**Dot matrix receipt printer for shop counters**

**Who and why**
- Shops, weighing stations and laboratories need a paper record beside a till, scale or instrument.
- The clerk tears off each receipt with one hand, and changes paper and ribbon without tools.

**What it must do**
- Print 40 characters a line, at least 2.5 mm high, six lines to the inch.
- Print black or red. Any share of the lines may be red, up to all of them.
- Finish a 20-line receipt within 20 s.
- Show power, ready and fault. Let the clerk stop the data and feed paper by hand.

**What it must fit**
- Paper roll 70 mm wide, up to 70 mm across, 12 mm core.
- Bought ribbon cassette, 13 mm ribbon, black above red.
- Serial data through a 25-contact D-sub socket, screw locks 47.04 mm apart.
- 120 V, 60 Hz, NEMA 5-15P plug. It must keep working at 108 V.

**Limits**
- At most 270 mm wide, 240 mm deep and 125 mm high, without the cord.
- At most 3 kg, so that it can stand on a light shelf.
- Indoors, 5 to 40 °C.
- Exposed metal earthed; enclosure plastics to UL 94 V-0.

**Business**
- 30,000 a year.
- Factory cost at most 45 dollars. Where two solutions both meet the targets, take the cheaper.
- We make small office machines in moulded plastic and pressed metal.
- Assembly is by hand at benches. Allow one adjustment per printer at most.

The designer's answer:

## What a line of print demands

Forty characters must leave margins on 70 mm paper. A character cell of seven 0.2 mm steps is 1.4 mm wide, so a line takes 56 mm. Seven wires of 0.35 mm at 0.45 mm pitch make characters 6 × 0.45 + 0.35 = 3.05 mm high.

Twenty lines in 20 s allow 1 s a line, including return and paper feed. The hard cases are a full roll fed at 108 V, and a receipt that is red throughout.

## Main choices

| Question | Chosen | Alternative, and why it loses |
|---|---|---|
| Place of the roll | Behind the mechanism: 214 mm deep, 112 high | Above it: 73.5 + 70 = 143.5 mm, over the 125 limit |
| Place of the mains parts | Beside the mechanism, behind a partition | Behind the roll: the transformer's 48 mm makes 262, over 240 |
| Carriage drive | Grooved shaft, lead 8 mm, geared 5 to 1 | Belt on a 12 mm pulley: about 24 to 1 for the same motor speed, and a tension to adjust |
| Carriage return | Reverse the motor | Lift the follower and return by spring: another solenoid, for time we don't need |
| Paper feed | Solenoid and ratchet | Second motor: its own driver and gearing, and the ribbon still needs a drive |
| Supply | Mains transformer, 620 g | Switching supply: lighter, but 3 kg doesn't require it and it costs more circuitry |

## Running the head along the line

The gears give 45 × 38 / (18 × 19) = 5, so one motor turn moves the carriage 1.6 mm. Eight slots in a disc on the motor shaft then give one pulse per 0.2 mm column.

At 150 mm/s the motor turns at 5,625 rpm and a column passes every 1.33 ms. The return is set at 230 mm/s, which takes 8,625 rpm from a 9,500 rpm motor; whether it gets there under load has to be worked out from its torque curve. The stroke is 62 mm, 3 mm beyond the print at each end. Travel takes 62/150 + 62/230 = 0.68 s. With starting and reversing I estimate 1.3 lines a second.

## Holding half a millimetre at the wires

The head stands 0.5 mm from the platen. Two ground guide shafts, 23 mm apart from front to back, carry the carriage in a reamed bore and a fork. The fork has 0.12 mm of play. The wires sit 21 mm above the shaft in the bore, so this play lets recoil open the gap by 0.12 × 21/23 = 0.11 mm. A wider fork would cost print weight directly.

One stamped frame carries the shafts and the platen. The platen is screwed against two pegs half-sheared from the frame's walls. Slots in the head's foot set the gap, which is the one adjustment allowed.

Each coil pulls an armature that rocks on the rim of the head base and drives its wire. A 0.1 mm film keeps the armature from sticking to the core.

## One pull for paper and ribbon

A 12 mm feed roller and a nine-tooth ratchet give π × 12 / 9 = 4.19 mm a line; six to the inch is 4.23. One solenoid pulls a slide 6 mm. The slide carries two pawls, one for the feed ratchet and one for the ribbon gear. Leaf backstops hold both wheels as a spring returns the slide, and a dog on the slide limits overthrow.

The pulse lasts 40 ms, at most every 0.67 s: 6% duty, which is what the solenoid is rated for.

## Bringing up the red half

The cassette sits on a deck that tilts 9.3° to bring up the ribbon's lower half. The ribbon hangs 0.18 mm from the paper and 39 mm in front of the pivot. With a pivot level with the print line, tilting would push it 39 × (1 − cos 9.3°) = 0.51 mm towards the paper. The pivot therefore lies 6.5 mm above the line, and the ribbon swings away as it rises.

Held at 7 V, the colour solenoid takes 5 × (7/12)² = 1.7 W. It bears 5 W × 25% = 1.25 W on average, so it may hold for 73% of the time. Each lift at 12 V takes the full 5 W and shortens that; by how much has to be worked out.

## Heat and earth

A 25 VA transformer feeds two 12 V regulators on heat sinks, one for the coils and one for the motor. Air enters by low side vents and leaves through slots in the top. A thermistor between two head coils lets the controller pause before they overheat, which nothing else would show it. The temperature for the pause is to be set by test.

The cord's earth wire, the transformer's core, the frame, the steel hatch and a wire from the data socket's shell all meet on one earth plate. Without that wire the shell would have no direct bond to it.

## Pieces, materials, processes

At 30,000 a year, moulds and press tools pay for themselves.

| Pieces | Material | Process | What it asks of the shape |
|---|---|---|---|
| Cases, cover, keys, spindle | ABS V0 | Injection moulding | Draft, even walls |
| Frame, hatch, deck, chute plate | Galvanised steel | Progressive stamping | One thickness each |
| Earth plate | Galvanised steel | Piercing and blanking | Flat, with drawn thread collars |
| Platen | DC01 steel | Stamping, case hardening, grinding | 0.05 mm left for grinding |
| Armatures | DC01 steel | Blanking, case hardening | Flat outline |
| Pawls, roller holder, earth spring, paper guide | 301 spring steel | Stamping from hard strip | Wide bend radii |
| Small gears, ratchets, slide, carriage, disc, pinch roller | Acetal | Injection moulding | Cored hubs, flats for torque |
| Reduction gear | PA6 | Injection moulding | Nylon between two acetal gears, so no gear runs on its own plastic |
| Wire guide, head cap | PA6-GF30 | Injection moulding | The guide's wire holes drilled afterwards |
| Head base | Sintered steel | Pressing, sintering | No undercuts |
| Shafts | Free-cutting steel | Turning; guide shafts ground | Ring grooves, run-out |
| Studs | C10C steel | Cold heading | Rivet tail |
| Print wires, coil springs | Spring steel | Cutting, heading; coiling | Closed spring ends |
| Feed roller | NBR | Cut from tube | Plain bore, stretched on the shaft |
| Heat sinks | 6063 aluminium | Extrusion, sawing | Even fins |
| Panel film, residual sheet | PET | Steel-rule die | 3 mm webs |
| Boards | FR4 | Etching, placing, soldering | Free room round the screws |

**Bought:** motor, solenoids, wound head coils, ceramic wire jewel, sensors, transformer, fuse holder, switch, cord, data socket, bushes, rings, screws, ribbon and paper.

## Order of assembly

1. Stack the head on its guide. The armatures go in greased into the cap.
2. Rivet the studs into the bare frame. Add paper guide, platen, chute plate, rollers, motor and terminal board.
3. Thread the guide and drive shafts through frame and carriage, and fit the drive gear.
4. Add colour solenoid, ribbon deck, slide, feed solenoid, reduction gear, pinion and head.
5. Fit the earth plate, transformer, fuse, power board, switch and cord in the bottom case, then seat the mechanism on rubber cushions.
6. From below, fit the control board, plug in the socket's earth wire, and fit the hatch.
7. Close the top case with four screws. Add film, feet, ribbon and paper, and snap on the cover.

## Against the brief

- **40 characters, 2.5 mm high:** met; 56 mm of print, 3.05 mm high.
- **Six lines to the inch:** met at the ratchet, 4.19 mm. Slip with a full roll is to be tested.
- **20 lines in 20 s:** about 16 s by estimate for a black receipt, with 0.8 s for paper feed. In an all-red one the deck must also drop before each feed, while the motor rests, and has (20 − 16.2) / 20 = 0.19 s for it. Both are to be tested. A pause for a hot head would come on top; whether one falls within a receipt is to be tested too.
- **Black and red:** provided. All-red receipts come close to the colour solenoid's heat limit, and its pull when warm has little margin; to be tested.
- **Lamps and keys:** met; three lamps, two keys.
- **Paper, ribbon, one-handed tearing:** both load without tools. A 70 × 70 mm roll fits, with 0.4 mm free at each side and 1.7 mm below. The cover's toothed edge is 76 mm long for 70 mm paper. Tearing on these moulded teeth is to be tested.
- **Data socket and plug:** met; 25 contacts, screw locks 47.04 mm apart, NEMA 5-15P.
- **108 V:** missed in one case, which the controller keeps from arising. If paper fed while the motor ran, I estimate that the 12 V rails would dip by 7 to 12% for some 20 ms. The controller therefore feeds paper only while the motor is at rest, which adds 20 × 0.04 = 0.8 s to a black receipt and more to a red one. Feeding a full roll at this voltage is to be tested. How far the rails sag while dense red lines print isn't shown, and must be calculated.
- **Size:** met; 240 × 214 × 112 mm of 270 × 240 × 125.
- **Mass:** met; 2.3 kg, or about 2.5 with a full roll, of 3.
- **5 to 40 °C:** to be tested.
- **Earthing:** missed at the print head. The transformer's core, frame, hatch and the data socket's shell are joined to the cord's earth; that bond is to be tested. The head's steel base, within reach when the cover is off, has none: its lead needs an earth core, which isn't in the model yet. The tear teeth are moulded in the plastic cover, because a steel bar there would be bare metal with no earth connection. Their wear is to be tested.
- **V-0:** met by the material of case and cover, if the grade is listed down to the seam's 1 mm lip.
- **One adjustment:** met; the head gap.
- **45 dollars:** not costed; release needs a priced parts list. The single reversing motor, shared feed solenoid, stamped frame and plain transformer serve it.

Trade-offs I accept for cost:
- The drive shaft's groove isn't hardened, and the feed roller isn't ground.

Still open:
- There is no paper-end sensor, so no lamp shows an empty roll. The buyer must say whether one is needed.
- For red, the ribbon drags over the square edge of the head's tip, which should be rounded.
- Above the line being printed, nothing stands between ribbon and paper, so the ribbon may smudge it. The paper guide needs a mask there.
- If power fails in mid-line, the carriage coasts into an unbuffered stop. The frame needs rubber buffers.

Protection against a failed driver is missed, and that I don't accept: a driver that fails closed would leave a coil made for pulses on until it burns, and the head's thermistor can't switch it off. Before release, the supply of head and solenoids needs a cut-out that opens when current flows on for longer than a red line takes; a thermal one would warm too slowly to save a head coil. Its circuit has to be worked out, with the current and the time at which it opens. The secondary also needs a fuse, its rating to be worked out from the pulsed load. Both add cost, as the thermistor does, and the model has neither yet.

design.py (build123d, millimetres) builds the pieces and their assembly, and ends with product, the parts list, where each made piece names the folder of its shop programs. Its other words: bodies: what moves as one, the first standing still; joins: how the copies of a body hold; joints: a tree, each at 0 in the pose drawn; after: joints that move first; holds_by: the pair that keeps a setting, or hand, or load; stops: copies that meet at the end of a range; loops: pins that close a linkage; couples: gears, screws, belts and cables; followers: pushed along until they touch; springs: their two ends; cables: drawn only; order: each copy with the way it comes from, and how far; show: about six seconds of the product at work; comes_out: pulls right out; along: threaded on before the wire is fixed; bends: pressed aside as the other moves; in_place: wound, tied or threaded where it sits; limbs: a latch, tab or flap that bends as part of its piece; yearly: how many are made in a year; spec: the ratings, loads, sizes and flows of such a product; turn: leaves its place by turning. Part 1 of 3:

FILE: design.py
"""Dot matrix receipt printer: seven wires, 40 columns on 70 mm paper, 120 V, serial."""
import math
from functools import cache

from build123d import *


# Case
WIDTH, DEPTH, WALL, DRAFT, EDGE = 240, 170, 2.5, 2, 3
BASE, SEAM, LEDGE, SHOULDER, TOP = 3, 25, 32, 68, 79  # levels above the table
BODY_Y = 33  # front of the main body
BLOCK = -108, 31, 6, 64.5  # left, right, front and top of the front block
MID = -47  # middle of the paper
PLATEAU_Y, COVER_Y, COVER_END, COVER_HALF, GAP = 55, 81, 165, 64, 0.8
VENT_X = 19.5, 99.5
TOP_VENTS = [(0, 81 + 7.1 * i) for i in range(10)]
SIDE_VENTS = [(0, 46 + 8 * i) for i in range(13)]
VENT_W, SIDE_VENT_TOP = 3, 10
HOOD, HOOD_R, HOOD_HALF, HOOD_SLOPE = (173, 71), 41, 42, 40
WINDOW_R, WINDOW_ANGLES, WINDOW_W = 23, (34, 116), 11
BLISTER_R, BLISTER_HALF, BLISTER_Z = 10, 48, (54, 77)
SLOT_Y, SLOT_HALF, SLOT_DEPTH = (85, 101), 46, 3.5
PANEL, PANEL_SIZE, FILM = (69.5, 16.5), (70, 26), 0.25
LAMPS = [(45, PANEL[1] + 7 * i) for i in (1, 0, -1)]  # power, select, alarm
KEYS, KEY_SIZE, KEY_RIM, KEY_TRAVEL = [(71, PANEL[1]), (92, PANEL[1])], (12, 9), 1.2, 0.3  # select, line feed
KEY_HOLE, KEY_SOCKET = (KEY_SIZE[0] + 1, KEY_SIZE[1] + 1, 3), 3.9
HOOK_Y, HOOK_W, HOOK_T, HOOK_BARB, CATCH_Z, HOOK_SWING = 120, 8, 1.6, 1.6, 54, 8  # the hooks swing rearward as the cover tilts
HOOK_FACE = [(0, SHOULDER), (0.15, CATCH_Z + 0.45), (HOOK_BARB, CATCH_Z - 1)]
TAB_X, TAB_Y, TAB_Z = (53.5, 59.5), (COVER_Y - 4, COVER_Y + 0.4), TOP - WALL - 0.2  # the cover's front tabs, under the plateau's edge
COVER_PIVOT, COVER_TILT = (COVER_Y - GAP, TOP - WALL), 30
TEAR_PITCH, TEAR_TEETH, TEAR_RISE = 2, 38, (-0.1, 0.7)  # moulded in the cover; roots and crests from the slot's floor
CRADLE_Y, CRADLE_Z, CHUTE_Z, CRADLE_SILL = 137, 27, 34, 49  # the roll cradle: front, underside, paper opening and top of its front wall
ROLL, ROLL_D, PAPER_W, PAPER_T = (HOOD[0], 67.4), 70, 70, 0.1
SPINDLE_D, SPINDLE_WALL, SPINDLE_L = 10, 1.5, 2 * HOOD_HALF + 4
CORE_D, SPINDLE_COLLAR = 12, (11.6, PAPER_W / 2 + 1, 1.5)  # the roll's core; diameter, place and width of the collars that pass through it
CASE_SCREWS = [(x, y, z) for x in (-109, 109) for y, z in ((11, 20), (159, 44))]
FEET = [(x, y) for x in (-112, 112) for y in (28, 149)]
BAY, BAY_TOP = (-103, 23, 9.5, 166.8), 22  # room of the control board
HATCH_T, HATCH_TABS, HATCH_SCREWS = 0.8, (50, 120), [(32, 18), (32, 149)]
PILOT, BOSS = 2.3, 6.4  # for 2.9 tapping screws
ROCKER, CORD = (88, SEAM - 6.5), (55, SEAM - 5)  # x and z in the rear wall

# Boards and mains parts
PCB = 1.6
POWER_Z, POWER_HOLES = 17, [(81.5, 9), (41, 36), (41, 77), (107, 35), (107, 88)]
POWER_OUTLINE = [(36, 4), (101, 4), (101, 19), (114, 19), (114, 93), (101, 93), (101, 82), (36, 82)]
SINKS, SINK_H, SINK_CORE, SINK_HOLE, REGULATOR_LEADS = [(95, 51), (95, 72)], 38, 8, 18, 3  # 12 V for the coils and for the motor; 5 V is made on the control board
SINK_SCREWS = [(x + SINK_CORE / 2, y) for x, y in SINKS]
SECONDARY_PLUG, HARNESS_PLUG = (61, 77), (42, 55)
CONTROL_Z, CONTROL_Y, CONTROL_HALF = 17.4, (61, 166), 48
CONTROL_HOLES = [(x, y) for x in (-38, 38) for y in (66, 158)]
SUPPLY_PLUG, MECHANISM_PLUG, DIP_SWITCH = (41, 88), (-8, 69), (-24, 120)
SHELL_PLUG = 30, 150  # earth wire, beside the data socket's board lock
DSUB_PITCH, DSUB_Y = 47.04, CONTROL_Y[1] - 9.12  # DB-25, IEC 60807
MAINS_Z, EARTH_T, EARTH_COLLAR, EARTH_SPRING_T, STANDOFF_D = 13, 2, 1, 0.3, 4.2
TRANSFORMER, TRANSFORMER_FEET, FUSE = (71, 112), 35, (51, 149)
EARTH_STUD, SOCKET_STUD, EARTH_SPRING, EARTH_MOUNT = (37, 139), (37, 131), (36, 160.5), (36, 123)
EARTHED_FOOT = TRANSFORMER[0] - TRANSFORMER_FEET, TRANSFORMER[1]

# Mechanism, x from the middle of the paper
HALF, SHEET, FLOOR = 47, 1.2, 25
OUT = HALF + SHEET
CUSHIONS, CUSHION_LIP = [(-39, 12), (59, 12), (-51, 151), (65, 151)], 1.8
PLATEN_Y, PLATEN_T, GRINDING, GUIDE_T, CHUTE_T, PAPER_GAP = 94, 2, 0.05, 0.1, 0.8, 1.2
PLATEN_SCREWS = [(x, y) for x in (-40.3, 40.3) for y in (110, 122)]
DATUM_D, DATUM_Z = 3, 34.5  # pegs in the walls, against which the platen's face is screwed
PAPER_EDGE, MASK_Z = PAPER_W / 2 + 0.5, (49.4, 57.5)  # the platen's feet guide the paper's edges; the paper guide's lip lies between ribbon and paper
HOLDER_SCREWS, HOLDER_T = [(-5, 75.5), (5, 75.5)], 0.3
ROLLER_D, ROLLER_L, ROLLER_BORE, PINCH_D, PINCH_L, FEED_TEETH = 12, 24, 5.6, 5, 20, 9  # line pitch 4.2
NIP = 0.3  # the roller stands so far into the paper's plane; the paper, which bows round it, lies flat here
DRIVE, GUIDE, RAIL, FEED = (77, 39), (61.5, 39), (84.5, 30.8), (PLATEN_Y + ROLLER_D / 2 - NIP, 43)  # y and z of the shafts
PINCH = PLATEN_Y - PAPER_T - PINCH_D / 2, FEED[1]
PIVOT = 133, 66.5  # so high that the ribbon swings away from the paper as it rises
SLIDE_Z = 55.5
SLIDE_STUDS = [(92, SLIDE_Z), (135, SLIDE_Z)]
ROD_BORE, ROD_D, JOURNAL_D, FLAT, RING_D, RING_W = 5, 4.96, 4.94, 1.9, 4, 0.75  # grooves for DIN 6799 4
BUSH_D, BUSH_IN, BUSH_OUT, HUB_W = 9, OUT - 3, OUT + 2, 4.6
END_PLAY = 0.2  # at each end
SHAFT_RINGS = -BUSH_OUT - END_PLAY - RING_W, BUSH_OUT + HUB_W + 0.1 + END_PLAY
GUIDE_RINGS = -OUT - END_PLAY - RING_W, OUT + END_PLAY
SLIDE_X, SLIDE_T = -OUT - 0.2, 2
SHAFT_TIP = 1  # beyond a ring groove
STUD_D, STUD_TAIL, STUD_TIP = 5, 3.5, 1.2
DRIVE_D, FEED_D, LEAD, GROOVE_W, GROOVE_ROOT, GROOVE_END = 8, 6, 8, 2.5, 5.2, -28
MODULE, TEETH, MESH_ANGLES = 0.8, (18, 45, 19, 38), (177, 166)  # 5 to 1, 1.6 mm a motor turn
REDUCTION_HUB_D, REDUCTION_FACE = 7.2, 0.7  # hub and teeth pass the front guide shaft's ring and end, wherever shaft and gear float
STROKE, CARRIAGE_TOP, FOLLOWER_X, FLAG_Y = 62, 46.1, 9.5, 49.5  # 40 columns of 1.4; the motor reverses for the return
PRINT_SPEED, RETURN_SPEED, FEED_PULSE, FEED_PAUSE = 150, 230, 0.04, 0.63  # mm/s, held by the timing pulses, and seconds: 1.3 lines a second before paper feed, the feed solenoid at 6% duty at most
HEAD_SCREWS, SCREW_EDGE = [(-9.5, 83), (9.5, 83)], 4  # to the carriage's rear edge, which passes the sprung roller holder
DISC_X, TIMING_SLOTS = 1, 8  # 0.2 mm a pulse
TERMINAL_Z, TERMINAL_BOX, TERMINAL_HOLES = FLOOR + 2, (-44, 9, 22, 58), [(-39.5, 26.5), (4.5, 53.5)]
COLLARS, COLLAR_H, M2_CLEAR = PLATEN_SCREWS + HOLDER_SCREWS + TERMINAL_HOLES, 0.8, 2.4
HOME_X, TRUNK_PLUG, HEAD_PLUG, COIL_PLUG = -38, (-21, 27), (-21, 35), (-17, 42)
MAIN_SOLENOID, COLOUR_SOLENOID = (53, SLIDE_Z), (123, 37)
SOLENOID_AXIS, SOLENOID_EYE, SOLENOID_HOLES, FEED_STROKE, COLOUR_STROKE = 7.9, 23.3, 7.5, 6, 4.6
RATCHET_R, RATCHET_TURN, PAWL_REST, PAWL_BITE = (5.6, 7.4), -60, 4.5, 0.3  # the pawls' paths cut the root circles by PAWL_BITE
DOG = [(6, -0.75), (6, 0.05), (8.6, 2.1), (10.6, 2.1), (10.6, -5.5), (8.3, -5.5), (8.3, -1.9)]  # from the feed shaft at the end of the stroke, where it stops the next tooth
DOG_X, DOG_FOOT = (-51, -55), 41.3
RIBBON_R, RIBBON_TEETH, RIBBON_GEAR, RIBBON_TURN, RIBBON_REST = (9.8, 11.5), 16, (-39, 118), 160, 4.9
PAWL_T, PAWL_HOLE, PEG_D, PEG_H, PEG_PITCH = 0.2, (23.5, 4), 1.6, 0.6, 4.5  # pegs beside its screw keep a pawl from turning
PAWL_PEGS = [(PAWL_HOLE[0] + side * PEG_PITCH, PAWL_HOLE[1]) for side in (-1, 1)]
RIBBON_PAWL_T, RIBBON_PAWL_L, RIBBON_PAWL_ANGLE, RIBBON_PAWL_Z, RIBBON_PAWL_HOLE = 0.15, 15, 21, 45.3, 3.2  # its seat stands so far out that the screw's tip stays inside the slide
RIBBON_PAWL_PRELOAD = 3  # degrees by which it is bent further, so that it presses on the teeth and follows the side play of slide and deck
DECK_Z, DECK_T, DECK_HALF, DECK_TILT = 48.5, 1, 46.6, 9.3  # the tilt lifts the ribbon by half its width

# Print head, z from its tip
HEAD_Z, HEAD_GAP, HEAD_R, HEAD_BORE = 60, 0.5, 13.5, 8.6
NOSE, FLANGE, SPRING_SEAT, YOKE, POLES, CAP = 12, 14, 15.2, 16.5, 23.5, 26.4
RESIDUAL, CORE_R, HEEL_R, ARMATURE_T, ARMATURE_SWING = 0.1, 7.6, 12, 1.2, 3.6  # 0.5 to 0.6 at the wires, of which ribbon and paper leave 0.3
BACK_STOP_R, ARMATURE_HALF = 6.8, 2
WIRES, WIRE_D, WIRE_PITCH, WIRE_SPREAD, WIRE_L, WIRE_HEAD = 7, 0.35, 0.45, 2.5, 24.3, (0.7, 0.2)
WIRE_SPRING = dict(wire=0.12, outer=0.8, active_coils=40, free_length=9.8, fitted_length=8.75)
RETURN_SPRING = dict(wire=0.45, outer=7, active_coils=6, free_length=13.5, fitted_length=5 + FEED_STROKE)
COLOUR_SPRING = dict(wire=0.4, outer=7.8, active_coils=5, free_length=14.5, fitted_length=5 + COLOUR_STROKE)  # holds the deck down while the ribbon is fed, and is soft enough for the warm solenoid to hold in

CUT, UP = Mode.SUBTRACT, (Align.CENTER, Align.CENTER, Align.MIN)
LEAN = math.tan(math.radians(DRAFT))


def polar(r, angle, about=(0, 0)):
    return about[0] + r * math.cos(math.radians(angle)), about[1] + r * math.sin(math.radians(angle))


def mesh(turn, teeth, other, towards):
    """How far a gear is turned that meshes with one turned by turn, and lies towards that angle from it."""
    return towards + 180 + 180 / other + (towards - turn) * teeth / other


def wire_line(pole, row):
    """From a wire's tip to the place where its armature strikes it."""
    angle, y = math.radians(90 + 360 * pole / WIRES), WIRE_PITCH * row
    r = y * math.sin(angle) + math.sqrt(WIRE_SPREAD**2 - (y * math.cos(angle)) ** 2)
    heel = Vector(r * math.cos(angle), r * math.sin(angle), POLES + RESIDUAL + (HEEL_R - r) * math.tan(math.radians(ARMATURE_SWING)) - 0.04)
    way = (heel - Vector(0, y, 0)).normalized()
    return Plane(heel - way * WIRE_L, z_dir=way)


STUD = polar(MODULE * (TEETH[2] + TEETH[3]) / 2, MESH_ANGLES[1], DRIVE)
MOTOR = polar(MODULE * (TEETH[0] + TEETH[1]) / 2, MESH_ANGLES[0], STUD)
WHEEL_X = BUSH_OUT + 6.5, BUSH_OUT + 10
STUD_LENGTHS = {"gear": WHEEL_X[1] - OUT + 0.15, "slide": SLIDE_T + 2 * END_PLAY}  # to the ring's groove
CARRIAGE_HALF = BUSH_IN - STROKE / 2 - 0.2
DECK_PIN = COLOUR_SOLENOID[0] + SOLENOID_EYE + COLOUR_STROKE, COLOUR_SOLENOID[1]
SLIDE_PIN = MAIN_SOLENOID[0] + SOLENOID_EYE + FEED_STROKE, MAIN_SOLENOID[1]
WIRE_LINES = [wire_line(pole, row) for pole, row in enumerate((3, 2, 0, -2, -3, -1, 1))]
CAP_SCREWS, NOSE_SCREWS, COIL_LEAD, THERMISTOR = ([polar(9.8, 90 + 360 * k / WIRES) for k in pair] for pair in ((1.5, -1.5), (0.5, -0.5), (3.5,), (2.5,)))
ARMATURES = [Rot(0, 0, 90 + 360 * k / WIRES) * Pos(HEEL_R, 0, POLES + RESIDUAL) * Rot(0, ARMATURE_SWING, 0) for k in range(WIRES)]
SIDE = Plane.YZ.location
FEED_PAWL = SIDE * Pos(FEED[0] + PAWL_REST, FEED[1] - RATCHET_R[0] + PAWL_BITE, -OUT - 8.8) * Rot(0, 0, -13)
FEED_STOP = SIDE * Pos(*FEED, -OUT) * Rot(0, 0, RATCHET_TURN + 4 * 360 / FEED_TEETH) * Pos(RATCHET_R[0] - 0.2, 0.1) * Rot(0, 0, 85) * Rot(180, 0, 0)
RIBBON_STOP = Pos(*RIBBON_GEAR, DECK_Z) * Rot(0, 0, RIBBON_TURN - 4 * 360 / RIBBON_TEETH) * Pos(RIBBON_R[0], -0.1) * Rot(0, 0, -76) * Rot(180, 0, 0)
RIBBON_KNEE = polar(RIBBON_PAWL_L, 90 + RIBBON_PAWL_ANGLE, (RIBBON_GEAR[0] - RIBBON_R[0] + PAWL_BITE, RIBBON_GEAR[1] + RIBBON_REST))
RIBBON_PAWL_AT = Vector(RIBBON_KNEE[0] + RIBBON_PAWL_T / 2, RIBBON_KNEE[1] + RIBBON_PAWL_HOLE, RIBBON_PAWL_Z)


def slab(x0, x1, y0, y1, z0, z1, mode=Mode.ADD):
    with Locations(((x0 + x1) / 2, (y0 + y1) / 2, (z0 + z1) / 2)):
        Box(abs(x1 - x0), abs(y1 - y0), abs(z1 - z0), mode=mode)


def pegs(places, d, start, end, mode=Mode.ADD, taper=0, plane=Plane.XY):
    """Bosses or holes square to a plane, d across at start and tapering toward end."""
    length = abs(end - start)
    with Locations(*[plane.location * Pos(x, y, start) * Rot(180 * (end < start), 0, 0) for x, y in places]):
        if taper:
            Cone(d / 2, d / 2 - length * math.tan(math.radians(taper)), length, align=UP, mode=mode)
        else:
            Cylinder(d / 2, length, align=UP, mode=mode)


def plate(points, start, end, r=0, mode=Mode.ADD, plane=Plane.XY):
    """An outline with corners of radius r, extruded square to a plane."""
    with BuildSketch(plane.offset(start)) as outline:
        Polygon(*points, align=None)
        if r:
            fillet(outline.vertices(), r)
    extrude(outline.sketch, end - start, dir=plane.z_dir, mode=mode)


def strip(points, t, r, start, end, plane=Plane.XY):
    """Sheet of thickness t along a middle line, bent with the inner radius r."""
    with BuildSketch(plane.offset(start)) as section:
        with BuildLine():
            FilletPolyline(*points, radius=r + t / 2)
        trace(line_width=t)
    extrude(section.sketch, end - start, dir=plane.z_dir)


def mirrored(points):
    return [*points, *[(-x, y) for x, y in reversed(points)]]


def tier(x0, x1, y0, y1, z0, z1, r=0, draft=DRAFT):
    """A block that narrows from z0 to z1, with all edges but those at z0 rounded."""
    with BuildPart() as block:
        with BuildSketch(Plane(((x0 + x1) / 2, (y0 + y1) / 2, z0), (1, 0, 0), (0, 0, z1 - z0))):
            Rectangle(abs(x1 - x0), abs(y1 - y0))
        extrude(amount=abs(z1 - z0), taper=draft)
        if r:
            fillet([e for e in block.edges() if abs(e.center().Z - z0) > 0.01], r)
    return block.part


def arch(z, r, half, edge, slope=90 - DRAFT, way=1):
    """A round-topped body across the roll that stands on the shoulder (way 1) or hangs from it (way -1)."""
    rise = way * (z - SHOULDER)
    front, rear = polar(r, 90 + slope, (HOOD[0], rise)), polar(r, DRAFT, (HOOD[0], rise))
    with BuildPart() as body:
        with BuildSketch(Plane.YZ):
            with BuildLine():
                Polyline(front, (front[0] - front[1] / math.tan(math.radians(slope)), 0), (rear[0] + rear[1] * LEAN, 0), rear)
                ThreePointArc(rear, (HOOD[0], rise + r), front)
            make_face()
        extrude(amount=half + 1, both=True)
        add(tier(-half, half, 0, 2 * DEPTH, 0, 60), mode=Mode.INTERSECT)
        fillet([e for e in body.edges() if e.center().Z > 0.01 and abs(e.center().X) > 1], edge)
    return Pos(MID, 0, SHOULDER) * (body.part if way > 0 else body.part.mirror(Plane.XY))


# Case


def bottom_form(inset):
    return tier(inset - WIDTH / 2, WIDTH / 2 - inset, inset, DEPTH - inset, SEAM, BASE + inset, max(EDGE - inset, 0.8))


def bay_room():
    return tier(*BAY, BASE, BAY_TOP - WALL, 0.8)


def bay_openings():
    """For the hatch's tabs, the power harness with the data socket's earth wire, and the mechanism's cable."""
    return [*[tier(BAY[0] - 5, BAY[0] + 2.5, y - 8, y + 8, SEAM, BASE + WALL, draft=3) for y in HATCH_TABS],
            tier(BAY[1] - 5, BAY[1] + 5, HARNESS_PLUG[1] - 9, HARNESS_PLUG[1] + 9, SEAM, BASE + WALL + 2, draft=3),
            tier(MID + TRUNK_PLUG[0] - 8, MID + TRUNK_PLUG[0] + 12, 12, 19, SEAM, BAY_TOP - WALL - 1, draft=3)]


def rear_notches():
    """For the rocker switch (cut-out 19.2 x 13) and the cord's strain relief."""
    return [tier(x - w / 2, x + w / 2, DEPTH - 5, DEPTH + 2, SEAM + 3, 2 * z - SEAM, draft=0.5) for (x, z), w in ((ROCKER, 19.5), (CORD, 10.3))]


def under_cuts():
    """Side vents and the opening for the data socket."""
    return [*[tier(WIDTH / 2 - 9, WIDTH / 2 + 2, y - VENT_W / 2 - 0.2, y + VENT_W / 2 + 0.2, BASE - 1, SIDE_VENT_TOP) for _, y in SIDE_VENTS],
            tier(MID - 30, MID + 30, BAY[3] - 4, DEPTH + 2, BASE - 1, CONTROL_Z + 0.5)]


def rim(inset, z0, z1, mode=Mode.ADD):
    with BuildSketch(Plane.XY.offset(z0)) as outline:
        with Locations((0, DEPTH / 2)):
            RectangleRounded(WIDTH - 2 * inset, DEPTH - 2 * inset, max(EDGE - inset, 0.8))
    extrude(outline.sketch, z1 - z0, mode=mode)

@cache
def make_bottom_case():
    floor, (tx, ty) = BASE + WALL, TRANSFORMER
    posts = [(MID + x, y) for x, y in CUSHIONS]
    hangers = [(MID + x, y) for x, y in CONTROL_HOLES]
    low = [EARTH_MOUNT, FUSE]
    with BuildPart() as case:
        add(bottom_form(0))
        rim(1.4, SEAM, SEAM + 2)  # lip
        rim(WALL - 0.1, SEAM, SEAM + 2, CUT)
        add(bottom_form(WALL), mode=CUT)
        add(tier(BAY[0] - WALL, BAY[1] + WALL, BAY[2] - WALL, DEPTH - 1.2, BASE + 1, BAY_TOP, 2))
        for x, y, z in CASE_SCREWS:
            pegs([(x, y)], 10 + z / 30, BASE + 1, z, taper=1)
            pegs([(x, y)], 6.2 + z / 30, BASE, z - WALL, CUT, 1)
            pegs([(x, y)], 3.3, z - WALL, z, CUT)
        add([bay_room(), *bay_openings(), *rear_notches(), *under_cuts()], mode=CUT)
        pegs(posts, 6.9, BAY_TOP, FLOOR + CUSHION_LIP - 0.2, taper=1)
        pegs(hangers, BOSS, BAY_TOP, FLOOR + 0.5, taper=1)
        pegs(hangers, BOSS, BAY_TOP - WALL, CONTROL_Z, taper=1)
        pegs(posts, BOSS, BAY_TOP - WALL, CONTROL_Z + 0.5, taper=1)
        pegs(posts + hangers, PILOT, CONTROL_Z, FLOOR + 2, CUT)
        pegs([(MID + x, y) for x, y in COLLARS], 4.5, BAY_TOP, BAY_TOP - 1, CUT)  # room under the frame's screws
        for x, z in ((tx - TRANSFORMER_FEET, MAINS_Z), (tx - 20, MAINS_Z + EARTH_T), (tx + 20, MAINS_Z + EARTH_T), (tx + TRANSFORMER_FEET, MAINS_Z)):  # ribs under the transformer
            add(tier(x - 0.9, x + 0.9, ty - 14, ty + 14, floor, z, draft=1))
        add(tier(tx - TRANSFORMER_FEET, tx + TRANSFORMER_FEET, ty - 0.9, ty + 0.9, floor, MAINS_Z - 1, draft=1))
        pegs([EARTHED_FOOT], 6.5, MAINS_Z, MAINS_Z - 4, CUT, 2)  # room for the earth screw of its core
        add(tier(FUSE[0] + 24, FUSE[0] + 25.8, FUSE[1] - 7, FUSE[1] + 7, floor, MAINS_Z + 3, draft=1))  # saddle for the fuse holder
        slab(FUSE[0] + 23, FUSE[0] + 27, FUSE[1] - 4.8, FUSE[1] + 4.8, MAINS_Z, SEAM, CUT)
        add(tier(MID + WHEEL_X[1] + 2.4, MID + WHEEL_X[1] + 4, 30, 92, BAY_TOP, 32, draft=1))  # fence that keeps the leads from the gears
        for places, z in ((POWER_HOLES, POWER_Z), (low, MAINS_Z), ([(tx + TRANSFORMER_FEET, ty)], MAINS_Z + EARTH_T)):
            pegs(places, BOSS + 0.3, floor, z, taper=1)
            pegs(places, PILOT, z, floor - 0.7, CUT, 0.5)
        pegs(HATCH_SCREWS[:1], BOSS + 0.3, floor, MAINS_Z, taper=1)
        pegs(HATCH_SCREWS[:1], 1.8, BASE, MAINS_Z - 1, CUT)
        pegs(HATCH_SCREWS[1:], STANDOFF_D + 4, floor, MAINS_Z - 0.3, taper=1)  # shorter than the standoff in it, so that the hatch is clamped on metal
        pegs(HATCH_SCREWS[1:], STANDOFF_D + 0.6, BASE, MAINS_Z, CUT, 0.5)
    return case.part


@cache
def top_form(inset):
    """The stepped body: its outside at inset 0, the room in it at inset WALL."""
    r, half, left, right = max(EDGE - inset, 0.8), WIDTH / 2 - inset, MID - COVER_HALF + inset, MID + COVER_HALF - inset
    step, foot = LEDGE - inset, SHOULDER - 4
    with BuildPart() as body:
        add(tier(-half, half, inset, DEPTH - inset, SEAM, SHOULDER - inset))
        plate([(-1, step), (BODY_Y + inset, step), (BODY_Y + inset + (TOP - step) * LEAN, TOP), (-1, TOP)], -WIDTH, WIDTH, mode=CUT, plane=Plane.YZ)
        fillet([e for e in body.edges() if (e.center() - Vector(0, BODY_Y + inset, step)).length < 0.1], 1.5 + inset)
        fillet([e for e in body.edges() if e.center().Z > SEAM + 0.1 and not (abs(e.center().X) < 1 and abs(e.center().Y - BODY_Y) < 5 and e.center().Z < LEDGE + 3)], r)
        add(tier(BLOCK[0] + inset, BLOCK[1] - inset, BLOCK[2] + inset, BODY_Y + 12, step - 1, BLOCK[3] - inset, r))
        add(tier(VENT_X[0] + inset, VENT_X[1] - inset, PLATEAU_Y + inset, COVER_END - inset, foot, TOP - inset, r))
        add(tier(left - 4 * LEAN, right + 4 * LEAN, PLATEAU_Y + inset, CRADLE_Y + 0.3, foot, TOP - inset, r))
        if inset:
            add([tier(MID + side * (HALF - 3), MID + side * (HALF + 5), CRADLE_Y - 4, CRADLE_Y + 4, foot, SHOULDER + 1) for side in (-1, 1)])  # room for the deck's pivots
        else:
            add(tier(left - 2, right + 1.5, COVER_Y - GAP - 0.6, DEPTH, TOP + 1, SHOULDER, draft=3), mode=CUT)  # the cover's place
    return body.part


@cache
def cradle_form(inset):
    half, z, y = HOOD_HALF - inset, CRADLE_Z + inset, HOOD[0] + HOOD_R + 0.2 - inset
    with BuildPart() as cradle:
        with BuildSketch(Plane.YZ.offset(MID)) as profile:
            Polygon((CRADLE_Y + inset, SHOULDER), (CRADLE_Y + inset + 0.7, z), (y - (SHOULDER - z) * LEAN, z), (y, SHOULDER), align=None)
            fillet(profile.vertices().group_by(Axis.Y)[0].sort_by(Axis.X)[-1], HOOD_R - inset)
        extrude(amount=half + 1, both=True)
        add(tier(MID - half, MID + half, 0, 2 * DEPTH, SHOULDER, SEAM, draft=1), mode=Mode.INTERSECT)
        fillet([e for e in cradle.edges() if abs(e.center().X - MID) > 1 and e.center().Z < SHOULDER - 0.01 and e.center().Y > CRADLE_Y + 10], max(EDGE - inset, 0.8))
    return cradle.part


def roll_ribs():
    """They centre the roll on the paper's path, and lead it in."""
    inner, outer = PAPER_W / 2 + 0.4, HOOD_HALF - 1
    with BuildPart() as ribs:
        add([tier(MID + side * inner, MID + side * outer, y - 1.1, y + 1.1, CRADLE_Z, SHOULDER - 2, draft=0.6) for side in (-1, 1) for y in (ROLL[0] - 10, ROLL[0] + 10)])
        plate([(MID + x, z) for x, z in mirrored([(inner, SHOULDER - 10), (outer, SHOULDER)])], -2 * DEPTH, 0, mode=CUT, plane=Plane.XZ)
    return ribs.part


def cradle_pockets():
    """The room for the roll, the hollows of the blisters and the spindle's notches."""
    with BuildPart() as pockets:
        add(arch(BLISTER_Z[0], BLISTER_R - WALL, BLISTER_HALF - WALL, 1, way=-1))
        add(tier(MID - HOOD_HALF + 0.6, MID + HOOD_HALF - 0.6, 0, 2 * DEPTH, SHOULDER, SEAM, draft=-0.5), mode=CUT)
        with BuildSketch(Plane.YZ.offset(MID)):
            with Locations(ROLL):
                Circle(SPINDLE_D / 2 + 0.2)
                Rectangle(SPINDLE_D + 0.4, SHOULDER - ROLL[1], align=(Align.CENTER, Align.MIN))
        extrude(amount=HOOD_HALF + 1, both=True)
        add(cradle_form(WALL))
        add(tier(MID - HOOD_HALF + 3, MID + HOOD_HALF - 3, CRADLE_Y - 2, CRADLE_Y + 8, TOP, CRADLE_SILL, draft=3))
        add(roll_ribs(), mode=CUT)
    return pockets.part


def chute():
    """The opening by which the paper leaves the cradle."""
    with BuildPart() as opening:
        plate([(CRADLE_Y - 1, CHUTE_Z), (CRADLE_Y + 3.5, CHUTE_Z), (CRADLE_Y + 6.5, SEAM), (CRADLE_Y - 1, SEAM)], MID - BLISTER_HALF, MID + BLISTER_HALF, plane=Plane.YZ)
    return opening.part


def rear_pad(y1):
    return tier(MID - BLISTER_HALF - 4, MID + BLISTER_HALF + 4, DEPTH - 3.5, y1, SEAM, SHOULDER)


@cache
def make_top_case():
    with BuildPart() as pad:
        add(rear_pad(DEPTH + 4))
        plate([(DEPTH + 0.1, SEAM), (DEPTH + 5, SEAM), (DEPTH + 5, SHOULDER), (DEPTH + 0.5, SHOULDER)], -WIDTH, WIDTH, mode=CUT, plane=Plane.YZ)
    with BuildPart() as case:
        add([top_form(0), pad.part])
        add(top_form(WALL), mode=CUT)
        rim(1.2, SEAM, SEAM + 2.2, CUT)  # rebate for the lip
        add([cradle_form(0), arch(BLISTER_Z[0], BLISTER_R, BLISTER_HALF, 3.5, way=-1)])
        add([cradle_pockets(), chute()], mode=CUT)
        for _, y in TOP_VENTS:
            add(tier(VENT_X[0] - 0.6, VENT_X[1] + 1, y - VENT_W / 2, y + VENT_W / 2, TOP + 0.5, SHOULDER + 0.4), mode=CUT)
        add(tier(sum(VENT_X) / 2 - 0.9, sum(VENT_X) / 2 + 0.9, TOP_VENTS[0][1] - 4, TOP_VENTS[-1][1] + 4, TOP - WALL + 0.5, TOP - 12, draft=1))  # rib under the vents
        with BuildSketch(Plane.XY.offset(LEDGE)):
            with Locations(PANEL):
                RectangleRounded(PANEL_SIZE[0] + 0.4, PANEL_SIZE[1] + 0.4, 3.2)
        extrude(amount=-FILM, mode=CUT)
        with BuildSketch(Plane.XY.offset(LEDGE)):
            with Locations(*KEYS):
                RectangleRounded(*KEY_HOLE)
            with Locations(*LAMPS):
                Circle(2.7)
        extrude(amount=-WALL, mode=CUT)
        for x, y, z in CASE_SCREWS:
            roof = (LEDGE if y < BODY_Y else SHOULDER) - WALL
            pegs([(x, y)], BOSS + (roof - z) / 57, roof, z, taper=0.5)
            pegs([(x, y)], PILOT + 0.05, z, roof + 0.5, CUT, 0.5)
        for side in (-1, 1):  # catches for the cover's hooks
            x = MID + side * COVER_HALF
            add(tier(x + side * 0.4, x + side * 3, HOOK_Y - 7, HOOK_Y + HOOK_W / 2 + HOOK_SWING, SHOULDER - WALL, CATCH_Z, draft=1))
            slab(x + side * 0.4, x - side * 4, HOOK_Y - HOOK_W / 2 - 0.4, HOOK_Y + HOOK_W / 2 + HOOK_SWING, SHOULDER - WALL, SHOULDER, CUT)
        add(tier(VENT_X[0], VENT_X[0] + 2, PLATEAU_Y + 5, DEPTH - 2, SHOULDER - WALL, SEAM + 6, draft=0.5))  # partition between the paper bay and the mains parts
        add(tier(MID + DISC_X - 13, MID + HALF - 7, FLAG_Y - 4.4, FLAG_Y - 2.8, SHOULDER - WALL, CARRIAGE_TOP + 2, draft=0.7))  # fence that keeps the head's lead from the timing disc
    return case.part


@cache
def cover_form(inset):
    with BuildPart() as body:
        add(tier(MID - COVER_HALF + inset, MID + COVER_HALF - inset, COVER_Y - 10, COVER_END - inset, SHOULDER, TOP - inset, max(EDGE - inset, 0.8)))
        if not inset:
            add(tier(-WIDTH, WIDTH, 0, COVER_Y + 0.6, TOP + 1, SHOULDER - 1, draft=3), mode=CUT)
        add(arch(HOOD[1], HOOD_R - inset, HOOD_HALF - inset, max(EDGE - inset, 0.8), HOOD_SLOPE))
        add(arch(BLISTER_Z[1], BLISTER_R - inset, BLISTER_HALF - inset, 3.5 - inset))
    return body.part


def paper_slot():
    """The recess from which the receipt rises; its front slope ends in the tear teeth."""
    with BuildPart() as slot:
        z = TOP - SLOT_DEPTH
        plate([(SLOT_Y[0], TOP), (PLATEN_Y - 2, z + 0.3), (PLATEN_Y - 2, z), (SLOT_Y[1] - 0.2, z), (SLOT_Y[1], TOP)], MID - SLOT_HALF - 1, MID + SLOT_HALF + 1, plane=Plane.YZ)
        add(tier(MID - SLOT_HALF, MID + SLOT_HALF, 0, DEPTH, TOP, z, draft=3), mode=Mode.INTERSECT)
    return slot.part


def hook_prism(side, section, draft, width=HOOK_W):
    """A section that hangs from the cover's side wall."""
    with BuildPart() as hook:
        plate([(MID + side * (COVER_HALF + x), z) for x, z in section], -HOOK_Y - width, width - HOOK_Y, plane=Plane.XZ)
        add(tier(-WIDTH, WIDTH, HOOK_Y - width / 2, HOOK_Y + width / 2, SHOULDER, CATCH_Z - 5, draft=draft), mode=Mode.INTERSECT)
    return hook.part


@cache
def make_cover():
    z = TOP - SLOT_DEPTH
    with BuildPart() as cover:
        add(cover_form(0))
        add(cover_form(WALL), mode=CUT)
        add(tier(MID - SLOT_HALF - 2, MID + SLOT_HALF + 2, SLOT_Y[0] + 1, SLOT_Y[1] + 2, TOP - WALL, z - 1.8))
        add(paper_slot(), mode=CUT)
        half = TEAR_TEETH * TEAR_PITCH / 2
        crests = [(MID + TEAR_PITCH * k / 2 - half, z + TEAR_RISE[k % 2]) for k in range(2 * TEAR_TEETH + 1)]
        plate([*crests, (MID + half, z - 1), (MID - half, z - 1)], -PLATEN_Y, 3.5 - PLATEN_Y, plane=Plane.XZ)  # ridges, which the opening's sloping front cuts to pointed teeth
        plate([(PLATEN_Y - 0.5, z + 1), (PLATEN_Y + 2.5, z + 1), (PLATEN_Y + 2.6, z - 0.6), (PLATEN_Y + 6, z - 2), (PLATEN_Y - 5.3, z - 2)], MID - 40, MID + 40, mode=CUT, plane=Plane.YZ)
        for side in (-1, 1):
            with BuildSketch(Plane.YZ.offset(MID + side * (HOOD_HALF - WINDOW_W))) as window:
                Polygon(HOOD, *[polar(2 * HOOD_R, a, HOOD) for a in (WINDOW_ANGLES[0], 75, WINDOW_ANGLES[1])], align=None)
                with Locations(HOOD):
                    Circle(WINDOW_R, mode=CUT)
                fillet(window.vertices().sort_by_distance((*HOOD, 0))[:2], 2)
            extrude(amount=15, dir=(side, 0, 0), mode=CUT)
            add(hook_prism(side, [*HOOK_FACE, (HOOK_BARB, CATCH_Z - 1.5), (0, CATCH_Z - 4.5), (0.2 - HOOK_T, CATCH_Z - 4.5), (-HOOK_T, SHOULDER)], 1))
            plate([(TAB_Y[0], TAB_Z), (TAB_Y[1], TAB_Z), (TAB_Y[1], TAB_Z + 0.3), (COVER_Y + 4, TAB_Z + 0.3), (COVER_Y + 3, TAB_Z - 2), (TAB_Y[0] + 0.2, TAB_Z - 2)],
                  MID + side * TAB_X[0], MID + side * TAB_X[1], plane=Plane.YZ)
            x = MID + side * (COVER_HALF - WALL - 0.3)  # ribs that locate it in the opening
            for y in (COVER_Y + 6, CRADLE_Y - 1.6):
                add(tier(x - side * 4.2, x + side * 1.2, y - 0.9, y + 0.9, TOP - WALL + 0.3, SHOULDER, draft=1))
                add(tier(x - side * 4, x, y - 0.7, y + 0.7, SHOULDER, SHOULDER - 3, draft=1))
    return cover.part


def make_panel_film():
    with BuildPart() as film:
        with BuildSketch():
            RectangleRounded(*PANEL_SIZE, 3)
            with Locations(*[(x - PANEL[0], 0) for x, _ in KEYS]):
                RectangleRounded(*KEY_HOLE, mode=CUT)
            with Locations(*[(x - PANEL[0], y - PANEL[1]) for x, y in LAMPS]):
                Circle(2, mode=CUT)
        extrude(amount=FILM)
    return film.part


def make_key():
    with BuildPart() as key:
        with BuildSketch():
            RectangleRounded(*KEY_SIZE, 2.5)
        extrude(amount=KEY_SOCKET + 1.5, taper=1)
        fillet(key.edges().group_by(Axis.Z)[-1], 0.6)
        with BuildSketch():
            RectangleRounded(KEY_SIZE[0] + 2 * KEY_RIM, KEY_SIZE[1] + 2 * KEY_RIM, 3)  # keeps it under the case
        extrude(amount=1)
        with BuildSketch():
            RectangleRounded(KEY_SIZE[0] - 2.6, KEY_SIZE[1] - 2.6, 1.2)
        extrude(amount=KEY_SOCKET, taper=0.5, mode=CUT)
        pegs([(0, 0)], 6.8, 0, KEY_SOCKET)
        pegs([(0, 0)], 3.41, 0, KEY_SOCKET, CUT)  # pressed on the switch's 3.5 button
    return key.part


# Underside, earthing and spindle


def make_hatch():
    z, left, right, front, rear = BASE - HATCH_T, BAY[0] - 2, BAY[1] + 3, BAY[2] - 2, BAY[3] + 1
    ears = [p for x, y in HATCH_SCREWS for p in ((right, y - 5), (x + 5, y - 5), (x + 5, y + 5), (right, y + 5))]
    reliefs = [p for y in HATCH_TABS[::-1] for p in ((left, y + 7), (left + 8, y + 7), (left + 8, y - 7), (left, y - 7))]
    with BuildPart() as hatch:
        plate([(left, front), (right, front), *ears, (right, rear), (MID + 28, rear), (MID + 28, rear - 4), (MID - 28, rear - 4), (MID - 28, rear), (left, rear), *reliefs], z, BASE, 0.8)
        for y in HATCH_TABS:
            strip([(left + 8, z + 0.4), (BAY[0] + 0.8, z + 0.4), (BAY[0] + 0.8, BASE + WALL + 0.45), (BAY[0] - 4, BASE + WALL + 0.45)], HATCH_T, 0.8, -y - 5, 5 - y, Plane.XZ)
        with BuildSketch(Plane.XY.offset(z)):
            with Locations((MID + DIP_SWITCH[0], DIP_SWITCH[1])):
                RectangleRounded(11, 15, 1)  # the baud rate is set through it
        extrude(amount=HATCH_T, mode=CUT)
        pegs(HATCH_SCREWS[:1], 2.6, z, BASE, CUT)
        pegs(HATCH_SCREWS[1:], 3.4, z, BASE, CUT)
    return hatch.part


def make_earth_plate():
    front, tapped = EARTHED_FOOT[1] - 6, [EARTH_STUD, SOCKET_STUD, EARTH_SPRING, EARTHED_FOOT]
    with BuildPart() as earth:
        plate([(27, front), (42, front), (42, 166.3), (27, 166.3)], 0, EARTH_T, 2)
        pegs([EARTH_MOUNT], 3.4, 0, EARTH_T, CUT)
        pegs(HATCH_SCREWS[1:], STANDOFF_D, 0, EARTH_T, CUT)
        pegs(tapped, 3 + EARTH_T, 0, -EARTH_COLLAR)
        pegs(tapped, 3, -EARTH_COLLAR, EARTH_T, CUT)  # M3
    return earth.part


def make_earth_spring():
    t, top = EARTH_SPRING_T, FLOOR - SHEET - MAINS_Z - EARTH_T
    with BuildPart() as spring:
        strip([(3.5, t / 2), (-5.5, t / 2), (-5.5, top - 1.4), (-18, top - t / 2)], t, 1.2, -3, 3, Plane.XZ)
        pegs([(0, 0)], 3.2, 0, t, CUT)
    return spring.part


def spindle_bore(side):
    with BuildPart() as bore:
        pegs([(0, 0)], SPINDLE_D - 2 * SPINDLE_WALL, side * SPINDLE_L / 2, 0, taper=0.5)
    return bore.part


def make_spindle():
    """The roll drops between its collars, so that neither slides off the other while they are carried."""
    d, start, width = SPINDLE_COLLAR
    with BuildPart() as spindle:
        Cylinder(SPINDLE_D / 2, SPINDLE_L)
        for side in (-1, 1):
            pegs([(0, 0)], d, side * start, side * (start + width))
            pegs([(0, 0)], d, side * (start + width), side * (start + 2 * width), taper=30)  # lead-in
            add(spindle_bore(side), mode=CUT)
    return spindle.part


# Boards


def make_power_board():
    with BuildPart() as board:
        plate(POWER_OUTLINE, 0, PCB, 1)
        pegs(POWER_HOLES + SINK_SCREWS, 3.2, 0, PCB, CUT)
    return board.part


def make_control_board():
    with BuildPart() as board:
        plate(mirrored([(CONTROL_HALF, y) for y in CONTROL_Y]), 0, PCB, 1)
        pegs(CONTROL_HOLES + [(side * DSUB_PITCH / 2, DSUB_Y) for side in (-1, 1)], 3.2, 0, PCB, CUT)
    return board.part


def make_terminal_board():
    x0, x1, y0, y1 = TERMINAL_BOX
    with BuildPart() as board:
        plate([(x0, y0), (x1, y0), (x1, y1), (x0, y1)], 0, PCB, 1)
        pegs(TERMINAL_HOLES, 2.7, 0, PCB, CUT)
    return board.part


def heat_sink_section():
    with BuildSketch() as section:
        Rectangle(3, 20, align=(Align.MIN, Align.CENTER))
        with GridLocations(0, 6.1, 1, 4):
            Rectangle(16, 1.7, align=(Align.MIN, Align.CENTER))
        Rectangle(SINK_CORE, 6.1, align=(Align.MIN, Align.CENTER))
    return section.sketch


def make_heat_sink():
    with BuildPart() as sink:
        extrude(heat_sink_section(), SINK_H)
        pegs([(SINK_CORE / 2, 0)], 3, 0, 6.5, CUT)  # M3
        pegs([(SINK_CORE / 2, 0)], 2.5, 0, 9, CUT)
        pegs([(0, SINK_HOLE)], 3, 0, SINK_CORE, CUT, plane=Plane.YZ)  # M3
    return sink.part


# Frame and paper path


def pawl_seat(place, t):
    """In sheet: a collar for the pawl's screw, and two half-sheared pegs."""
    seat = Plane(place)
    pegs([PAWL_HOLE], 2 + t, -t, -t - COLLAR_H, plane=seat)
    pegs([PAWL_HOLE], 2, 0, -t - COLLAR_H, CUT, plane=seat)  # M2
    pegs(PAWL_PEGS, PEG_D, 0, PEG_H, plane=seat)
    pegs(PAWL_PEGS, PEG_D, -t, PEG_H - t, CUT, plane=seat)

def make_frame():
    y0, y1, low, relief = 21, 140, FLOOR - SHEET, HALF - 2 * SHEET
    floor = [(-47.5, 4.5), (-31, 4.5), (-31, y0), (25, y0), (25, 4.5), (67, 4.5), (67, y0 - 1.6), (relief, y0 - 1.6), (relief, y1 + 1.6), (73, y1 + 1.6), (73, 165), (46, 165), (46, 152),
             (-43, 152), (-43, 159), (-54, 159), (-59, 153), (-59, y1 + 1.6), (-relief, y1 + 1.6), (-relief, y0 - 1.6), (-47.5, y0 - 1.6)]
    ear = [(y0, 0), (y1, 0), (y1, 61), (PIVOT[0] + 5, PIVOT[1] + 5), (127.6, PIVOT[1] + 5)]
    walls = {-1: [*ear, (127.6, 41.7), (106.8, 41.7), (105.2, 47), (105.2, 61), (38, 61), (38, 36), (y0, 36)], 1: [*ear, (120, 52), (41, 52), (37, 58.5), (y0, 58.5)]}
    driver_holes = [(polar(SOLENOID_HOLES, a, COLOUR_SOLENOID), 5.2) for a in (0, 180)]  # opposite the colour solenoid's screws
    with BuildPart() as frame:
        strip([(-HALF - SHEET / 2, 62), (-HALF - SHEET / 2, low + SHEET / 2), (HALF + SHEET / 2, low + SHEET / 2), (HALF + SHEET / 2, 62)], SHEET, SHEET, -y1, -y0, Plane.XZ)
        slab(-OUT, OUT, y0, y1, FLOOR + SHEET, 62, CUT)
        plate(floor, low, FLOOR, 0.6)
        for side, (solenoid, holes) in {-1: (MAIN_SOLENOID, [*[(stud, STUD_TAIL + 0.1) for stud in SLIDE_STUDS], *driver_holes]),
                                        1: (COLOUR_SOLENOID, [(STUD, STUD_TAIL + 0.1), (MOTOR, 10.1), (polar(8, 90, MOTOR), 2.8), (polar(8, -90, MOTOR), 2.8)])}.items():
            with BuildSketch(Plane.YZ.offset(side * HALF)) as wall:
                Polygon(*walls[side], align=None)
                fillet(wall.vertices(), 2)
                with Locations((0, FLOOR + SHEET)):
                    Rectangle(DEPTH, TOP, align=Align.MIN, mode=Mode.INTERSECT)
                for place, d in [*holes, (DRIVE, BUSH_D), (FEED, BUSH_D), (GUIDE, ROD_BORE), (RAIL, ROD_BORE), (PIVOT, 5.1), *[(polar(SOLENOID_HOLES, a, solenoid), 3.4) for a in (0, 180)]]:
                    with Locations(place):
                        Circle(d / 2, mode=CUT)
            extrude(amount=SHEET, dir=(side, 0, 0))
            for start, mode in ((HALF, Mode.ADD), (OUT, CUT)):  # half-sheared
                pegs([(PLATEN_Y - DATUM_D / 2, DATUM_Z)], DATUM_D, side * start, side * (start - PEG_H), mode, plane=Plane.YZ)
        pegs(CUSHIONS + CONTROL_HOLES[::2], 10, low, FLOOR, CUT)
        pegs(COLLARS, 2 + SHEET, low, low - COLLAR_H)
        pegs(COLLARS, 2, low - COLLAR_H, FLOOR, CUT)  # M2
        pawl_seat(FEED_STOP, SHEET)
    return frame.part


def make_platen(ground=True):
    y, z, window, lug = PLATEN_Y - GRINDING + PLATEN_T / 2, FLOOR + GUIDE_T + PLATEN_T / 2, ROLLER_L / 2 + 2, HALF - 0.2
    face = mirrored([(window, DECK_Z), (window, 39), (PAPER_EDGE, 39), (PAPER_EDGE, 30), (45, 30), (45, DATUM_Z - 3), (lug, DATUM_Z - 2), (lug, DATUM_Z + 2), (45, DATUM_Z + 3), (45, DECK_Z), (37.5, DECK_Z), (37.5, 65)])
    with BuildPart() as platen:
        for side in (-1, 1):
            strip([(y, 31), (y, z), (132, z)], PLATEN_T, 2, side * PAPER_EDGE, side * 45, Plane.YZ)
        plate([*face, (0, 56.5)], PLATEN_T / 2 - y, -PLATEN_T / 2 - y, 0.8, plane=Plane.XZ)  # the gable over the feed roller turns a curled paper end back
        plate(mirrored([(PAPER_EDGE, 126), (PAPER_EDGE + 3, 132)]), FLOOR, FLOOR + 3, mode=CUT)  # lead-in for the paper's edges
        pegs(PLATEN_SCREWS, M2_CLEAR, FLOOR, FLOOR + 3, CUT)
        if ground:
            split(bisect_by=Plane.ZX.offset(PLATEN_Y))
    return platen.part


def make_paper_guide():
    """It leads the paper up through the nip, and behind the ribbon."""
    y, z, lip = PLATEN_Y - PAPER_GAP - GUIDE_T / 2, FLOOR + GUIDE_T / 2, PLATEN_Y - PAPER_T - GUIDE_T / 2
    with BuildPart() as guide:
        strip([(y, 34), (y, z), (105, z)], GUIDE_T, 6, -34, 34, Plane.YZ)
        strip([(y, 33), (y, MASK_Z[0] - 2.6), (lip, MASK_Z[0]), (lip, MASK_Z[1])], GUIDE_T, 1.5, -34, 34, Plane.YZ)
        plate(mirrored([(34, 101), (34, 104), (44.5, 104), (44.5, 127), (35.5, 127), (35.5, 147)]), FLOOR, FLOOR + GUIDE_T, 0.6)
        plate(mirrored([(PINCH_L / 2 + 2.5, PINCH[1] - 3.5), (PINCH_L / 2 + 2.5, PINCH[1] + 3)]), -y - 1, 1 - y, 0.6, CUT, Plane.XZ)
        pegs(PLATEN_SCREWS, M2_CLEAR, FLOOR, FLOOR + 1, CUT)
    return guide.part


def make_chute_plate():
    """The inside of the paper's path, from above the cradle's opening to just in front of the platen's lower edge."""
    z, y = FLOOR + GUIDE_T + PLATEN_T + CHUTE_T / 2, PLATEN_Y - NIP + CHUTE_T / 2
    with BuildPart() as chute_plate:
        plate(mirrored([(44.5, 102), (44.5, 126)]), z - CHUTE_T / 2, z + CHUTE_T / 2, 1)
        strip([(y, 38.4), (y, z), (129, z), polar(11, 52, (129, z))], CHUTE_T, 3.7, 1 - PAPER_EDGE, PAPER_EDGE - 1, Plane.YZ)
        pegs(PLATEN_SCREWS, M2_CLEAR, z - 1, z + 1, CUT)
    return chute_plate.part


def make_roller_holder():
    t, y, x, z = HOLDER_T, PINCH[0] - 3.15, PINCH_L / 2 + 0.45, PINCH[1]
    with BuildPart() as holder:
        strip([(HOLDER_SCREWS[0][1] - 4, FLOOR + t / 2), (y, FLOOR + t / 2), (y, z)], t, 1.2, -8.5, 8.5, Plane.YZ)
        strip([(-x, PINCH[0] + 2), (-x, y), (x, y), (x, PINCH[0] + 2)], t, 1.2, z - 2.5, z + 2.5)
        pegs([PINCH], 2.2, -x - 1, x + 1, CUT, plane=Plane.YZ)
        pegs(HOLDER_SCREWS, M2_CLEAR, FLOOR, FLOOR + t, CUT)
    return holder.part


def make_pinch_roller():
    with BuildPart() as roller:
        Cylinder(PINCH_D / 2, PINCH_L)
        Hole(0.97)  # on the ridges of a 2 mm grooved pin
    return roller.part


def make_feed_roller():
    with BuildPart() as roller:
        Cylinder(ROLLER_D / 2, ROLLER_L)
        Hole(ROLLER_BORE / 2)  # stretched on the shaft
    return roller.part


# Shafts, along z


def rod(rings, d=ROD_D):
    with BuildPart() as shaft:
        pegs([(0, 0)], d, rings[0] - SHAFT_TIP, rings[1] + RING_W + SHAFT_TIP)
        chamfer(shaft.edges().filter_by(GeomType.CIRCLE), 0.3)
        for z in rings:
            pegs([(0, 0)], d + 1, z, z + RING_W, CUT)
            pegs([(0, 0)], RING_D, z, z + RING_W)
    return shaft.part


def make_guide_shaft():
    return rod(GUIDE_RINGS)


def stepped_shaft(d):
    with BuildPart() as shaft:
        pegs([(0, 0)], d, 0.2 - BUSH_IN, BUSH_IN - 0.2)
        chamfer(shaft.edges().filter_by(GeomType.CIRCLE), 0.3)
        add(rod(SHAFT_RINGS, JOURNAL_D))
        slab(FLAT, 5, -5, 5, BUSH_OUT, 70, CUT)
    return shaft.part


def make_feed_shaft():
    return stepped_shaft(FEED_D)


@cache
def make_drive_shaft():
    with BuildPart() as turn:
        with BuildLine():
            Helix(LEAD, LEAD, DRIVE_D / 2)
        with BuildSketch(Plane.XZ):
            with Locations((GROOVE_ROOT / 2, 0)):
                Rectangle(2, GROOVE_W, align=(Align.MIN, Align.CENTER))
        sweep(is_frenet=True)
    with BuildPart() as shaft:
        add(stepped_shaft(DRIVE_D))
        for k in range(math.ceil((BUSH_IN + GROOVE_W - GROOVE_END) / LEAD)):
            add(Pos(0, 0, GROOVE_END + k * LEAD) * turn.part, mode=CUT)
        pegs([(0, 0)], DRIVE_D + 1, GROOVE_END - 2, GROOVE_END + 2, CUT)  # run-out
        pegs([(0, 0)], GROOVE_ROOT - 0.2, GROOVE_END - 2, GROOVE_END + 2)
    return shaft.part


def stud(length, upset=True):
    """It is riveted into the frame, and an E-ring keeps what runs on it. From the frame's outer face."""
    with BuildPart() as rivet:
        pegs([(0, 0)], STUD_D, 0, length + RING_W + STUD_TIP)
        fillet(rivet.edges().group_by(Axis.Z)[-1], 0.3)
        core_out(RING_D / 2, STUD_D, length, length + RING_W)
        pegs([(0, 0)], STUD_TAIL, 0, -SHEET - (0 if upset else 0.6 * (5 / STUD_TAIL) ** 2))
        if upset:
            pegs([(0, 0)], 5, -SHEET, -SHEET - 0.6)
    return rivet.part


def make_gear_stud(upset=True):
    return stud(STUD_LENGTHS["gear"], upset)


def make_slide_stud(upset=True):
    return stud(STUD_LENGTHS["slide"], upset)


# Gears and ratchets, along z


def teeth(count, z0, z1, backlash=0.2):
    pitch = MODULE * count / 2
    base, root, tip = pitch * math.cos(math.radians(20)), pitch - 1.25 * MODULE, pitch + MODULE
    involute = lambda r: math.sqrt((r / base) ** 2 - 1) - math.acos(base / r)
    half = lambda r: math.degrees((math.pi * MODULE - backlash) / (4 * pitch) + involute(pitch) - involute(max(r, base)))
    radii = root, (root + tip) / 2, tip
    with BuildSketch(Plane.XY.offset(z0)) as outline:
        with BuildLine():
            for a in (360 * k / count for k in range(count)):
                rising, falling = ([polar(r, a + side * half(r)) for r in radii] for side in (-1, 1))
                ThreePointArc(*rising)
                Line(rising[2], falling[2])
                ThreePointArc(*falling)
                Line(falling[0], polar(root, a + 360 / count - half(root)))
        make_face()
    extrude(outline.sketch, z1 - z0, dir=(0, 0, 1))


def ratchet_teeth(count, radii, tip, root, z0, z1):
    """They are driven anticlockwise, and are so many degrees wide at tip and root."""
    plate([polar(radii[r], 360 * k / count + a) for k in range(count) for r, a in ((0, 0), (1, 0), (1, tip), (0, root))], z0, z1)


def core_out(inner, outer, z0, z1):
    with BuildSketch(Plane.XY.offset(z0)) as ring:
        Circle(outer)
        Circle(inner, mode=CUT)
    extrude(ring.sketch, z1 - z0, mode=CUT)


def flat_bore(z0, z1):
    with BuildSketch(Plane.XY.offset(z0)) as bore:
        Circle(JOURNAL_D / 2 + 0.05)
        with Locations((FLAT + 0.04, 0)):
            Rectangle(2, 6, align=(Align.MIN, Align.CENTER), mode=CUT)
    extrude(bore.sketch, z1 - z0, mode=CUT)


@cache
def make_pinion():
    with BuildPart() as pinion:
        teeth(TEETH[0], 0, 4.5)
        pegs([(0, 0)], 5.6, 0, -4, taper=1)
        core_out(2.8, 4.8, 4.5, 1.6)
        pegs([(0, 0)], 2.24, -4, 4.5, CUT)  # pressed on the knurl of the motor's 2.3 shaft
    return pinion.part


@cache
def make_reduction_gear():
    z0, z1 = (x - BUSH_OUT for x in WHEEL_X)
    with BuildPart() as gear:
        teeth(TEETH[2], REDUCTION_FACE, z0)
        teeth(TEETH[1], z0, z1)
        pegs([(0, 0)], REDUCTION_HUB_D, REDUCTION_FACE, -1.85)
        core_out(4.2, 15.2, z1, z0 + 1.6)
        pegs([(0, 0)], STUD_D + 0.4, z1, -2, CUT, 0.6)
    return gear.part


@cache
def make_drive_gear():
    with BuildPart() as gear:
        teeth(TEETH[3], 0.5, HUB_W)
        pegs([(0, 0)], 8.6, 0, 0.5)
        core_out(4.3, 12.4, HUB_W, 2.2)
        flat_bore(0, HUB_W)
    return gear.part
